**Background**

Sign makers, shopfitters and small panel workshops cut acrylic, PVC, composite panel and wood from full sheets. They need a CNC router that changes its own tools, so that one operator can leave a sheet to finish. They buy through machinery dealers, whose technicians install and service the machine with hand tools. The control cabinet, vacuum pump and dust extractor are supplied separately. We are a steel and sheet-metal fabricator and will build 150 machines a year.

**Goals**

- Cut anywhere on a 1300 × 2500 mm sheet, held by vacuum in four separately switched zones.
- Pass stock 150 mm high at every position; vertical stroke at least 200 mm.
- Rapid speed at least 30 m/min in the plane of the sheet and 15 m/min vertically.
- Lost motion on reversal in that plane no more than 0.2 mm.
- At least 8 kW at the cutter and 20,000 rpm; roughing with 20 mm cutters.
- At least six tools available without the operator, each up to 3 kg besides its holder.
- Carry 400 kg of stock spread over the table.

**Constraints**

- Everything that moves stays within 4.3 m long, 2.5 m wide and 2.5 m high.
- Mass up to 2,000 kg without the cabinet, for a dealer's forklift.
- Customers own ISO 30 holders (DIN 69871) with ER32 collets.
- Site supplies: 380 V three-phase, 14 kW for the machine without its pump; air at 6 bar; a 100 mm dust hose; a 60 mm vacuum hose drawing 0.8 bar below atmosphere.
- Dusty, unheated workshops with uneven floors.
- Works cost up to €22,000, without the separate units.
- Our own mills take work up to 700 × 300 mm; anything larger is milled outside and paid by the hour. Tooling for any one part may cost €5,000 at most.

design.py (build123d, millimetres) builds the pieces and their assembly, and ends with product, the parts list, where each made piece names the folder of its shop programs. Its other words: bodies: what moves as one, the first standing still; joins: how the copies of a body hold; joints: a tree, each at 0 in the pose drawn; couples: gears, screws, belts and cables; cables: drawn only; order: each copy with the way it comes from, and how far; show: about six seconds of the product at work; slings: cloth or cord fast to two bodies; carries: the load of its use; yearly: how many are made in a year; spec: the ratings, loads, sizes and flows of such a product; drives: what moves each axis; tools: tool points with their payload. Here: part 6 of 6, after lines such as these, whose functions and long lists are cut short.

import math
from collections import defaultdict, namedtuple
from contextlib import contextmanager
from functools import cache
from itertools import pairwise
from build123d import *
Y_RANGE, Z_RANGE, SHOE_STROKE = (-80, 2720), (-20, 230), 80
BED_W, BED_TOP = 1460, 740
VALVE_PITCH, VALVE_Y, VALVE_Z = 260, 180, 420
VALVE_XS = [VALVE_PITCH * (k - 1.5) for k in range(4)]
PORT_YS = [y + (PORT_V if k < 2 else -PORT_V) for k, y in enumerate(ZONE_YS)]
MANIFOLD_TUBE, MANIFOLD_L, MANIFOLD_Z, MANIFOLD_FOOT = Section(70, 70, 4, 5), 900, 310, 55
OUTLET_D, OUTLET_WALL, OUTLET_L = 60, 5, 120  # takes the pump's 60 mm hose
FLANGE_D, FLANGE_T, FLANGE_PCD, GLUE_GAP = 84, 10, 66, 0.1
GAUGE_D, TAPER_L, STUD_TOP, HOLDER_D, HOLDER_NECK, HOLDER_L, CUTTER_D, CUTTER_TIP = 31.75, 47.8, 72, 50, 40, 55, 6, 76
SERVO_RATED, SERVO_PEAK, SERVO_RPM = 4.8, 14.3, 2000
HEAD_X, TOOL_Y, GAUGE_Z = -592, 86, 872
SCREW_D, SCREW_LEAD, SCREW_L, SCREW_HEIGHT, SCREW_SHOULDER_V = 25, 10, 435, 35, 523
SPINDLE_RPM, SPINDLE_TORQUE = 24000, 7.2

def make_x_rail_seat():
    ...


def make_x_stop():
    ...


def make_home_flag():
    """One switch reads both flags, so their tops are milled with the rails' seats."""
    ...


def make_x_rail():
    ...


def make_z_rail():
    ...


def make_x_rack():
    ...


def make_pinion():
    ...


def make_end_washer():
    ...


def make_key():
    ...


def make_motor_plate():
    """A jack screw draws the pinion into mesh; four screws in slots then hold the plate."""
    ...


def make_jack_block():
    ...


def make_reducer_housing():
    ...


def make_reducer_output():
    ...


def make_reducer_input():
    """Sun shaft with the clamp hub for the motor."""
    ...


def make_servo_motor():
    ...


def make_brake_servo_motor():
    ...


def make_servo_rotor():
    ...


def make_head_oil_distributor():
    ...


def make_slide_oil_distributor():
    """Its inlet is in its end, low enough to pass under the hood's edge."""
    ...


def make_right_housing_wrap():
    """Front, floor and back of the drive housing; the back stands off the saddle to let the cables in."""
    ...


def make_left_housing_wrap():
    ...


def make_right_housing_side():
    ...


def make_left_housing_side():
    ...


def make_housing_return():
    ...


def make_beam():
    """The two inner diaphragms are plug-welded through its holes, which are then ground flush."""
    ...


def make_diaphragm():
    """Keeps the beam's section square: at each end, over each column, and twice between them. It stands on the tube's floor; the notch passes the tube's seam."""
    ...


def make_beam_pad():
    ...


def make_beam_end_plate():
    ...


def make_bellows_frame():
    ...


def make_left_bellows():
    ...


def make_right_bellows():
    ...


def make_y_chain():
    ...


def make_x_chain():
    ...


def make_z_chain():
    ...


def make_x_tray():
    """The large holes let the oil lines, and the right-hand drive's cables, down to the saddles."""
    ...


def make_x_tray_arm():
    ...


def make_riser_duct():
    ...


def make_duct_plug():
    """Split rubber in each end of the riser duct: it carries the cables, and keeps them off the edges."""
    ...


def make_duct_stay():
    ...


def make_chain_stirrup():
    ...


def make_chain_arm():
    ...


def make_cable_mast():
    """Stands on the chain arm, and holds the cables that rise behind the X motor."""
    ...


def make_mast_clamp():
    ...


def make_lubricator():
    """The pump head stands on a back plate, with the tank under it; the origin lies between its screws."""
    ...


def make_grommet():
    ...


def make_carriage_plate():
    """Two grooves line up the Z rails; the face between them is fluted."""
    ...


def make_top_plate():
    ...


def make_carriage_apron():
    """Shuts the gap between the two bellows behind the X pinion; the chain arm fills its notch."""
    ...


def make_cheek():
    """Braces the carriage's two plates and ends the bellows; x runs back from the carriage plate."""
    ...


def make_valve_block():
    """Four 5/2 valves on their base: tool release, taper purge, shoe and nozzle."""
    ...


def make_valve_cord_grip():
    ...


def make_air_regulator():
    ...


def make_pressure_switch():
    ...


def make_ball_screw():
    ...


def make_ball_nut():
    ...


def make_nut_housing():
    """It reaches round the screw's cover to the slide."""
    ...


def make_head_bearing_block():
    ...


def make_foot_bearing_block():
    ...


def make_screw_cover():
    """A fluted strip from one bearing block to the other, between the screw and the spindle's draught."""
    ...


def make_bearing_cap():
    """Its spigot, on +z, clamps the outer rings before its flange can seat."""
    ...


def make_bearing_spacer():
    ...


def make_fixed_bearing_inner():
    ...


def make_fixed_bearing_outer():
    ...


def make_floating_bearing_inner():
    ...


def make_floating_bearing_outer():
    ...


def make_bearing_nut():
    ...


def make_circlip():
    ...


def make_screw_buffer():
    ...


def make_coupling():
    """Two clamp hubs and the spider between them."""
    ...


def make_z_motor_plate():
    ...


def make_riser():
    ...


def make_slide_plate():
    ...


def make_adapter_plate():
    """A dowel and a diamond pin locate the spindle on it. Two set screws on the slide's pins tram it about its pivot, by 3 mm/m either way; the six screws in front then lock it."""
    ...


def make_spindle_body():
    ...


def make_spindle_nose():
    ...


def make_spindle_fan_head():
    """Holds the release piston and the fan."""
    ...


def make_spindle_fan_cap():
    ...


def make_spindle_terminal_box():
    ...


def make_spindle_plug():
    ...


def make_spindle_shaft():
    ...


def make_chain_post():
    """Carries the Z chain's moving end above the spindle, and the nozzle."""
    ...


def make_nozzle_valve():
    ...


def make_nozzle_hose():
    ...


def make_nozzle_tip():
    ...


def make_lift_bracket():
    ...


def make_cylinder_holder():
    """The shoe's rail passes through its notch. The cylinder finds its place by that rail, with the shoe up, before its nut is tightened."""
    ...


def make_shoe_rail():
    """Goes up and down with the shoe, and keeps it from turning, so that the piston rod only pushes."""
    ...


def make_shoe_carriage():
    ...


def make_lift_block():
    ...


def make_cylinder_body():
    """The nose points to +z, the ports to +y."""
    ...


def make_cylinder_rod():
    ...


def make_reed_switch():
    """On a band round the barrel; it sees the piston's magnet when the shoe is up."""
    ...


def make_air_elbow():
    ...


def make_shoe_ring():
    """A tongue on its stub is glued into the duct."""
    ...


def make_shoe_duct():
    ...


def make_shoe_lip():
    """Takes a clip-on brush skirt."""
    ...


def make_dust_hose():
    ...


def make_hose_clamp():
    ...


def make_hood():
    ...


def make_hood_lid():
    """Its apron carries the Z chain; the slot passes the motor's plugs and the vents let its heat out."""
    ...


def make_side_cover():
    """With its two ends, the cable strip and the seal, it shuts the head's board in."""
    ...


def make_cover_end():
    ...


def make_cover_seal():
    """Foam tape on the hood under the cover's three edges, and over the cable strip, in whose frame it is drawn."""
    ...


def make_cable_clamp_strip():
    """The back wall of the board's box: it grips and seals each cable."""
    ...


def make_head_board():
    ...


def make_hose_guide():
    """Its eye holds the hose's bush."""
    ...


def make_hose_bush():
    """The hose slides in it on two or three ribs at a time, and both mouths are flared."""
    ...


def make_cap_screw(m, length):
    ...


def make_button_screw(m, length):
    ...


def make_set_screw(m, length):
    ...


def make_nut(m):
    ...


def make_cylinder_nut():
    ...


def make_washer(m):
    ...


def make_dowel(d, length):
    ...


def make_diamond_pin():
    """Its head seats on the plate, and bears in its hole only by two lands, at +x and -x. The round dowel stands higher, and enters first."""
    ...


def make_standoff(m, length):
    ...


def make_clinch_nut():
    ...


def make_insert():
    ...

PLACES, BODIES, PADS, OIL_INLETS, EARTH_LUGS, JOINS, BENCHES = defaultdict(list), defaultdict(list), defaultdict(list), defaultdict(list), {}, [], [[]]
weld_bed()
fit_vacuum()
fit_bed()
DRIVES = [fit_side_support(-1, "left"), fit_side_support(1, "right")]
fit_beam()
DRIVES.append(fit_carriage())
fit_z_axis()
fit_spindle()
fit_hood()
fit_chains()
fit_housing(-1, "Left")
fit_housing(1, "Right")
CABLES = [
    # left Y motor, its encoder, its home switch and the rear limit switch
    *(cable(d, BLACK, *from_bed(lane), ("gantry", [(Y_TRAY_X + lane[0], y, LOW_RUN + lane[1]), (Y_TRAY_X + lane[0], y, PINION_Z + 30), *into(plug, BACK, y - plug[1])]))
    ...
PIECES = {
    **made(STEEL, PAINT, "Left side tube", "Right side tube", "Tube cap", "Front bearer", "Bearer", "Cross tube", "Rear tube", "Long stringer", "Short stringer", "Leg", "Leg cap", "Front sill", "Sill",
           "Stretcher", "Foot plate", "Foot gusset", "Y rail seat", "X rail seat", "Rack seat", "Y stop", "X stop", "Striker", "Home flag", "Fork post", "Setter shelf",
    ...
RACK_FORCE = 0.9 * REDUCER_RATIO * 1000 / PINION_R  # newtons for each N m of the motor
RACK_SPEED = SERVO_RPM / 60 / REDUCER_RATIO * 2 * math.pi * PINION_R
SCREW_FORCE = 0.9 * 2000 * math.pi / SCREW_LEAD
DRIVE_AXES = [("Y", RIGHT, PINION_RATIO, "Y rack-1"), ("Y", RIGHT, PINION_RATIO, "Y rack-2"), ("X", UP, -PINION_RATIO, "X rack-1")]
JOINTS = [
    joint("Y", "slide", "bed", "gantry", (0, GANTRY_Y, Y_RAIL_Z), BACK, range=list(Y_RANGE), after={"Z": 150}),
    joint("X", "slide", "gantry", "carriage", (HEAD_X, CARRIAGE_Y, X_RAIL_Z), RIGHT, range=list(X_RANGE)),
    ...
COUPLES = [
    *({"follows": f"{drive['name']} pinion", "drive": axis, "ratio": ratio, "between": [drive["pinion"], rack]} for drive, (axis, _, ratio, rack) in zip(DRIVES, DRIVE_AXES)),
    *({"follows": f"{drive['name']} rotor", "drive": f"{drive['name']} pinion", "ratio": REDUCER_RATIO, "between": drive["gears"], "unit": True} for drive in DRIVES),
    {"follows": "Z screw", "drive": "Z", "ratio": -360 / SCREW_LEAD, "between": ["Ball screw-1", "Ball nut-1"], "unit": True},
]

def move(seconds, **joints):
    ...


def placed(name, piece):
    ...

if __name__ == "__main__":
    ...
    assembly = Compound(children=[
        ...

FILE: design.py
        *placed("Jack block", make_jack_block()),  # Jack block
        *placed("Motor plate", make_motor_plate()),  # Motor plate
        *placed("Reducer", make_reducer_housing()),  # Reducer
        *placed("Reducer output", make_reducer_output()),  # Reducer output
        *placed("Reducer input", make_reducer_input()),  # Reducer input
        *placed("Cap screw M10x25", make_cap_screw(10, 25)),  # Cap screw M10x25
        *placed("Key", make_key()),  # Key
        *placed("Pinion", make_pinion()),  # Pinion
        *placed("End washer", make_end_washer()),  # End washer
        *placed("Cap screw M8x25", make_cap_screw(8, 25)),  # Cap screw M8x25
        *placed("Servo motor", make_servo_motor()),  # Servo motor
        *placed("Servo rotor", make_servo_rotor()),  # Servo rotor
        *placed("Washer M8", make_washer(8)),  # Washer M8
        *placed("Cap screw M6x40", make_cap_screw(6, 40)),  # Cap screw M6x40
        *placed("Beam", make_beam()),  # Beam
        *placed("Diaphragm", make_diaphragm()),  # Diaphragm
        *placed("X tray arm", make_x_tray_arm()),  # X tray arm
        *placed("Beam pad", make_beam_pad()),  # Beam pad
        *placed("X rail seat", make_x_rail_seat()),  # X rail seat
        *placed("Home flag", make_home_flag()),  # Home flag
        *placed("X stop", make_x_stop()),  # X stop
        *placed("X tray", make_x_tray()),  # X tray
        *placed("Grommet", make_grommet()),  # Grommet
        *placed("Dowel 10x40", make_dowel(10, 40)),  # Dowel 10x40
        *placed("Washer M12", make_washer(12)),  # Washer M12
        *placed("Cap screw M12x45", make_cap_screw(12, 45)),  # Cap screw M12x45
        *placed("Cap screw M12x40", make_cap_screw(12, 40)),  # Cap screw M12x40
        *placed("X rail", make_x_rail()),  # X rail
        *placed("X rack", make_x_rack()),  # X rack
        *placed("Beam end plate", make_beam_end_plate()),  # Beam end plate
        *placed("Carriage plate", make_carriage_plate()),  # Carriage plate
        *placed("Valve block", make_valve_block()),  # Valve block
        *placed("Valve cord grip", make_valve_cord_grip()),  # Valve cord grip
        *placed("Air regulator", make_air_regulator()),  # Air regulator
        *placed("Pressure switch", make_pressure_switch()),  # Pressure switch
        *placed("Top plate", make_top_plate()),  # Top plate
        *placed("Cap screw M8x35", make_cap_screw(8, 35)),  # Cap screw M8x35
        *placed("Cheek", make_cheek()),  # Cheek
        *placed("Bellows frame", make_bellows_frame()),  # Bellows frame
        *placed("Left bellows", make_left_bellows()),  # Left bellows
        *placed("Cap screw M4x14", make_cap_screw(4, 14)),  # Cap screw M4x14
        *placed("Right bellows", make_right_bellows()),  # Right bellows
        *placed("Carriage apron", make_carriage_apron()),  # Carriage apron
        *placed("Button screw M5x10", make_button_screw(5, 10)),  # Button screw M5x10
        *placed("Head oil distributor", make_head_oil_distributor()),  # Head oil distributor
        *placed("Z rail", make_z_rail()),  # Z rail
        *placed("Ball screw", make_ball_screw()),  # Ball screw
        *placed("Ball nut", make_ball_nut()),  # Ball nut
        *placed("Nut housing", make_nut_housing()),  # Nut housing
        *placed("Head bearing block", make_head_bearing_block()),  # Head bearing block
        *placed("Screw buffer", make_screw_buffer()),  # Screw buffer
        *placed("Fixed bearing outer", make_fixed_bearing_outer()),  # Fixed bearing outer
        *placed("Fixed bearing inner", make_fixed_bearing_inner()),  # Fixed bearing inner
        *placed("Bearing cap", make_bearing_cap()),  # Bearing cap
        *placed("Bearing spacer", make_bearing_spacer()),  # Bearing spacer
        *placed("Bearing nut", make_bearing_nut()),  # Bearing nut
        *placed("Foot bearing block", make_foot_bearing_block()),  # Foot bearing block
        *placed("Floating bearing outer", make_floating_bearing_outer()),  # Floating bearing outer
        *placed("Floating bearing inner", make_floating_bearing_inner()),  # Floating bearing inner
        *placed("Circlip", make_circlip()),  # Circlip
        *placed("Cap screw M8x70", make_cap_screw(8, 70)),  # Cap screw M8x70
        *placed("Screw cover", make_screw_cover()),  # Screw cover
        *placed("Button screw M4x10", make_button_screw(4, 10)),  # Button screw M4x10
        *placed("Riser", make_riser()),  # Riser
        *placed("Slide plate", make_slide_plate()),  # Slide plate
        *placed("Cap screw M6x50", make_cap_screw(6, 50)),  # Cap screw M6x50
        *placed("Dowel 8x24", make_dowel(8, 24)),  # Dowel 8x24
        *placed("Slide oil distributor", make_slide_oil_distributor()),  # Slide oil distributor
        *placed("Coupling", make_coupling()),  # Coupling
        *placed("Z motor plate", make_z_motor_plate()),  # Z motor plate
        *placed("Brake servo motor", make_brake_servo_motor()),  # Brake servo motor
        *placed("Brake servo rotor", make_servo_rotor()),  # Brake servo rotor
        *placed("Adapter plate", make_adapter_plate()),  # Adapter plate
        *placed("Diamond pin", make_diamond_pin()),  # Diamond pin
        *placed("Spindle body", make_spindle_body()),  # Spindle body
        *placed("Spindle nose", make_spindle_nose()),  # Spindle nose
        *placed("Spindle fan head", make_spindle_fan_head()),  # Spindle fan head
        *placed("Spindle fan cap", make_spindle_fan_cap()),  # Spindle fan cap
        *placed("Spindle terminal box", make_spindle_terminal_box()),  # Spindle terminal box
        *placed("Spindle plug", make_spindle_plug()),  # Spindle plug
        *placed("Spindle shaft", make_spindle_shaft()),  # Spindle shaft
        *placed("Lift bracket", make_lift_bracket()),  # Lift bracket
        *placed("Shoe carriage", make_shoe_carriage()),  # Shoe carriage
        *placed("Washer M3", make_washer(3)),  # Washer M3
        *placed("Cap screw M3x8", make_cap_screw(3, 8)),  # Cap screw M3x8
        *placed("Cylinder holder", make_cylinder_holder()),  # Cylinder holder
        *placed("Cap screw M6x16", make_cap_screw(6, 16)),  # Cap screw M6x16
        *placed("Cylinder body", make_cylinder_body()),  # Cylinder body
        *placed("Cylinder rod", make_cylinder_rod()),  # Cylinder rod
        *placed("Reed switch", make_reed_switch()),  # Reed switch
        *placed("Cylinder nut", make_cylinder_nut()),  # Cylinder nut
        *placed("Air elbow", make_air_elbow()),  # Air elbow
        *placed("Nut M8", make_nut(8)),  # Nut M8
        *placed("Shoe duct", make_shoe_duct()),  # Shoe duct
        *placed("Insert M5", make_insert()),  # Insert M5
        *placed("Shoe ring", make_shoe_ring()),  # Shoe ring
        *placed("Shoe lip", make_shoe_lip()),  # Shoe lip
        *placed("Lift block", make_lift_block()),  # Lift block
        *placed("Cap screw M5x60", make_cap_screw(5, 60)),  # Cap screw M5x60
        *placed("Shoe rail", make_shoe_rail()),  # Shoe rail
        *placed("Cap screw M3x12", make_cap_screw(3, 12)),  # Cap screw M3x12
        *placed("Set screw M6x12", make_set_screw(6, 12)),  # Set screw M6x12
        *placed("Chain post", make_chain_post()),  # Chain post
        *placed("Nozzle valve", make_nozzle_valve()),  # Nozzle valve
        *placed("Nozzle hose", make_nozzle_hose()),  # Nozzle hose
        *placed("Nozzle tip", make_nozzle_tip()),  # Nozzle tip
        *placed("Cap screw M4x35", make_cap_screw(4, 35)),  # Cap screw M4x35
        *placed("Hood", make_hood()),  # Hood
        *placed("Standoff M3x8", make_standoff(3, 8)),  # Standoff M3x8
        *placed("Standoff M4x25", make_standoff(4, 25)),  # Standoff M4x25
        *placed("Standoff M4x8", make_standoff(4, 8)),  # Standoff M4x8
        *placed("Clinch nut M5", make_clinch_nut()),  # Clinch nut M5
        *placed("Hood lid", make_hood_lid()),  # Hood lid
        *placed("Button screw M6x25", make_button_screw(6, 25)),  # Button screw M6x25
        *placed("Head board", make_head_board()),  # Head board
        *placed("Cap screw M3x6", make_cap_screw(3, 6)),  # Cap screw M3x6
        *placed("Cable clamp strip", make_cable_clamp_strip()),  # Cable clamp strip
        *placed("Button screw M4x16", make_button_screw(4, 16)),  # Button screw M4x16
        *placed("Cover seal", make_cover_seal()),  # Cover seal
        *placed("Button screw M5x8", make_button_screw(5, 8)),  # Button screw M5x8
        *placed("Side cover", make_side_cover()),  # Side cover
        *placed("Cover end", make_cover_end()),  # Cover end
        *placed("Button screw M4x8", make_button_screw(4, 8)),  # Button screw M4x8
        *placed("Dust hose", make_dust_hose()),  # Dust hose
        *placed("Hose clamp", make_hose_clamp()),  # Hose clamp
        *placed("Hose guide", make_hose_guide()),  # Hose guide
        *placed("Hose bush", make_hose_bush()),  # Hose bush
        *placed("Z chain", make_z_chain()),  # Z chain
        *placed("Button screw M5x12", make_button_screw(5, 12)),  # Button screw M5x12
        *placed("Nut M5", make_nut(5)),  # Nut M5
        *placed("X chain", make_x_chain()),  # X chain
        *placed("Chain arm", make_chain_arm()),  # Chain arm
        *placed("Cable mast", make_cable_mast()),  # Cable mast
        *placed("Mast clamp", make_mast_clamp()),  # Mast clamp
        *placed("Cap screw M5x40", make_cap_screw(5, 40)),  # Cap screw M5x40
        *placed("Button screw M5x16", make_button_screw(5, 16)),  # Button screw M5x16
        *placed("Y chain", make_y_chain()),  # Y chain
        *placed("Riser duct", make_riser_duct()),  # Riser duct
        *placed("Duct stay", make_duct_stay()),  # Duct stay
        *placed("Chain stirrup", make_chain_stirrup()),  # Chain stirrup
        *placed("Duct plug", make_duct_plug()),  # Duct plug
        *placed("Lubricator", make_lubricator()),  # Lubricator
        *placed("Left housing wrap", make_left_housing_wrap()),  # Left housing wrap
        *placed("Left housing side", make_left_housing_side()),  # Left housing side
        *placed("Housing return", make_housing_return()),  # Housing return
        *placed("Right housing wrap", make_right_housing_wrap()),  # Right housing wrap
        *placed("Right housing side", make_right_housing_side()),  # Right housing side
    ])

product = {
    "name": "Moving-gantry CNC router with tool changer",
    "yearly": 150,
    "pieces": PIECES,
    "bodies": dict(BODIES),
    "joins": JOINS,
    "joints": JOINTS,
    "couples": COUPLES,
    "drives": [
        *({"joint": axis, "by": drive["motor"], "rated": round(SERVO_RATED * RACK_FORCE), "peak": round(SERVO_PEAK * RACK_FORCE), "speed": round(RACK_SPEED)}
          for drive, (axis, _, _, _) in zip(DRIVES, DRIVE_AXES)),
        {"joint": "Z", "by": ["Brake servo motor-1", "Brake servo rotor-1"], "rated": round(SERVO_RATED * SCREW_FORCE), "peak": round(SERVO_PEAK * SCREW_FORCE), "speed": round(SERVO_RPM / 60 * SCREW_LEAD), "brake": True},
        {"joint": "spindle", "by": ["Spindle body-1", "Spindle shaft-1"], "rated": SPINDLE_TORQUE, "peak": 1.2 * SPINDLE_TORQUE, "speed": SPINDLE_RPM * 6},
        {"joint": "shoe", "by": ["Cylinder body-1", "Cylinder rod-1"], "rated": 158, "peak": 188, "speed": 200},
    ],
    "tools": [{"on": "Tool holder-8", "at": [HEAD_X, TOOL_Y, GAUGE_Z - CUTTER_TIP], "payload_kg": 3}],
    "slings": [["Left bellows-1", "gantry", "carriage"], ["Right bellows-1", "gantry", "carriage"], ["Y chain-1", "bed", "gantry"], ["X chain-1", "gantry", "carriage"], ["Z chain-1", "carriage", "slide"]],
    # Every rail has its own breaker or fuse in the cabinet, and comes through the base connector:
    #   380 V 3~ 20 A from the 11 kW inverter: spindle, by the 14 mm cable (4 x 4 mm2, screened)
    #   220 V 3~ 6 A (18 A peak) from each of four servo drives: Y left, Y right, X and Z motors, by the 9 mm cables (4 x 1.5 mm2, Z with a brake pair)
    #   5 V 0.2 A from each servo drive: its motor's absolute encoder, by the 6.5 mm cables
    #   24 V 1 A from the brake relay: Z brake, in the Z motor's cable
    #   24 V 2 A from the control supply: head board, by the 10 mm multicore (15 x 0.5 mm2); the board drives the four air valves, feeds the spindle's fan,
    #     and passes on the spindle's clamp, release and heat switches, the X switch (home and both limits), the two Z switches, the shoe's reed switch and the pressure switch
    #   24 V 0.1 A for the tool release valve alone, by a core of its own in the multicore, from a relay that closes only while the inverter reports standstill
    #     and the stop circuit is shut; the controller changes tools only with the shoe up and 5 bar of air
    #   24 V 1.2 A from the lubricator's relay, by a 5 mm cable; the three Y switches (4 mm) and the tool setter (5 mm) go straight to inputs; a limit brakes its drives at peak torque
    #   the rear stop button's two channels (5 mm) lie in series with the cabinet's on the safety relay, which cuts drives and inverter and sets the Z brake
    #   protective earth: a green-yellow 6 mm2 lead each to bed, gantry and carriage; motors and spindle by the fourth core of their cables
    #   air, 6 bar, by the 8 mm tube: regulator, valves, drawbar, taper purge, shoe cylinder and nozzle
    # The controller reads the load of the inverter and the servo drives, and slows the axes to keep the machine's whole draw within 14 kW
    "cables": CABLES,
    "order": BENCHES[0],
    "carries": [{"on": [f"Spoil board-{k}" for k in range(1, 5)], "newtons": 4000}],
    "show": [
        move(0.8, Z=120, **{"valve 2": -90}),
        move(1.2, X=200, Y=90, spindle=1440),
        move(0.7, Z=-9.5, shoe=SHOE_STROKE, spindle=2880),
        move(1.4, X=1000, spindle=5760),
        move(0.8, Y=400, spindle=7200),
        move(1.4, X=200, spindle=10080),
        move(0.8, Y=90, spindle=11520),
        move(0.7, Z=200, shoe=0, spindle=12240),
        move(1.2, X=0, Y=0, Z=0, **{"valve 2": 0}),
    ],
    "spec": {"grams": 1600000, "volts": 380, "watts": 14000,
             "flows": [{"of": "air", "bar": 0.8, "in": [VALVE_XS[0], PORT_YS[0], BED_TOP - FLANGE_T], "out": [0, VALVE_Y + OUTLET_L, MANIFOLD_Z], "open": {"valve 1": 0}, "shut": {"valve 1": 90}, "bore": 30}]},
}
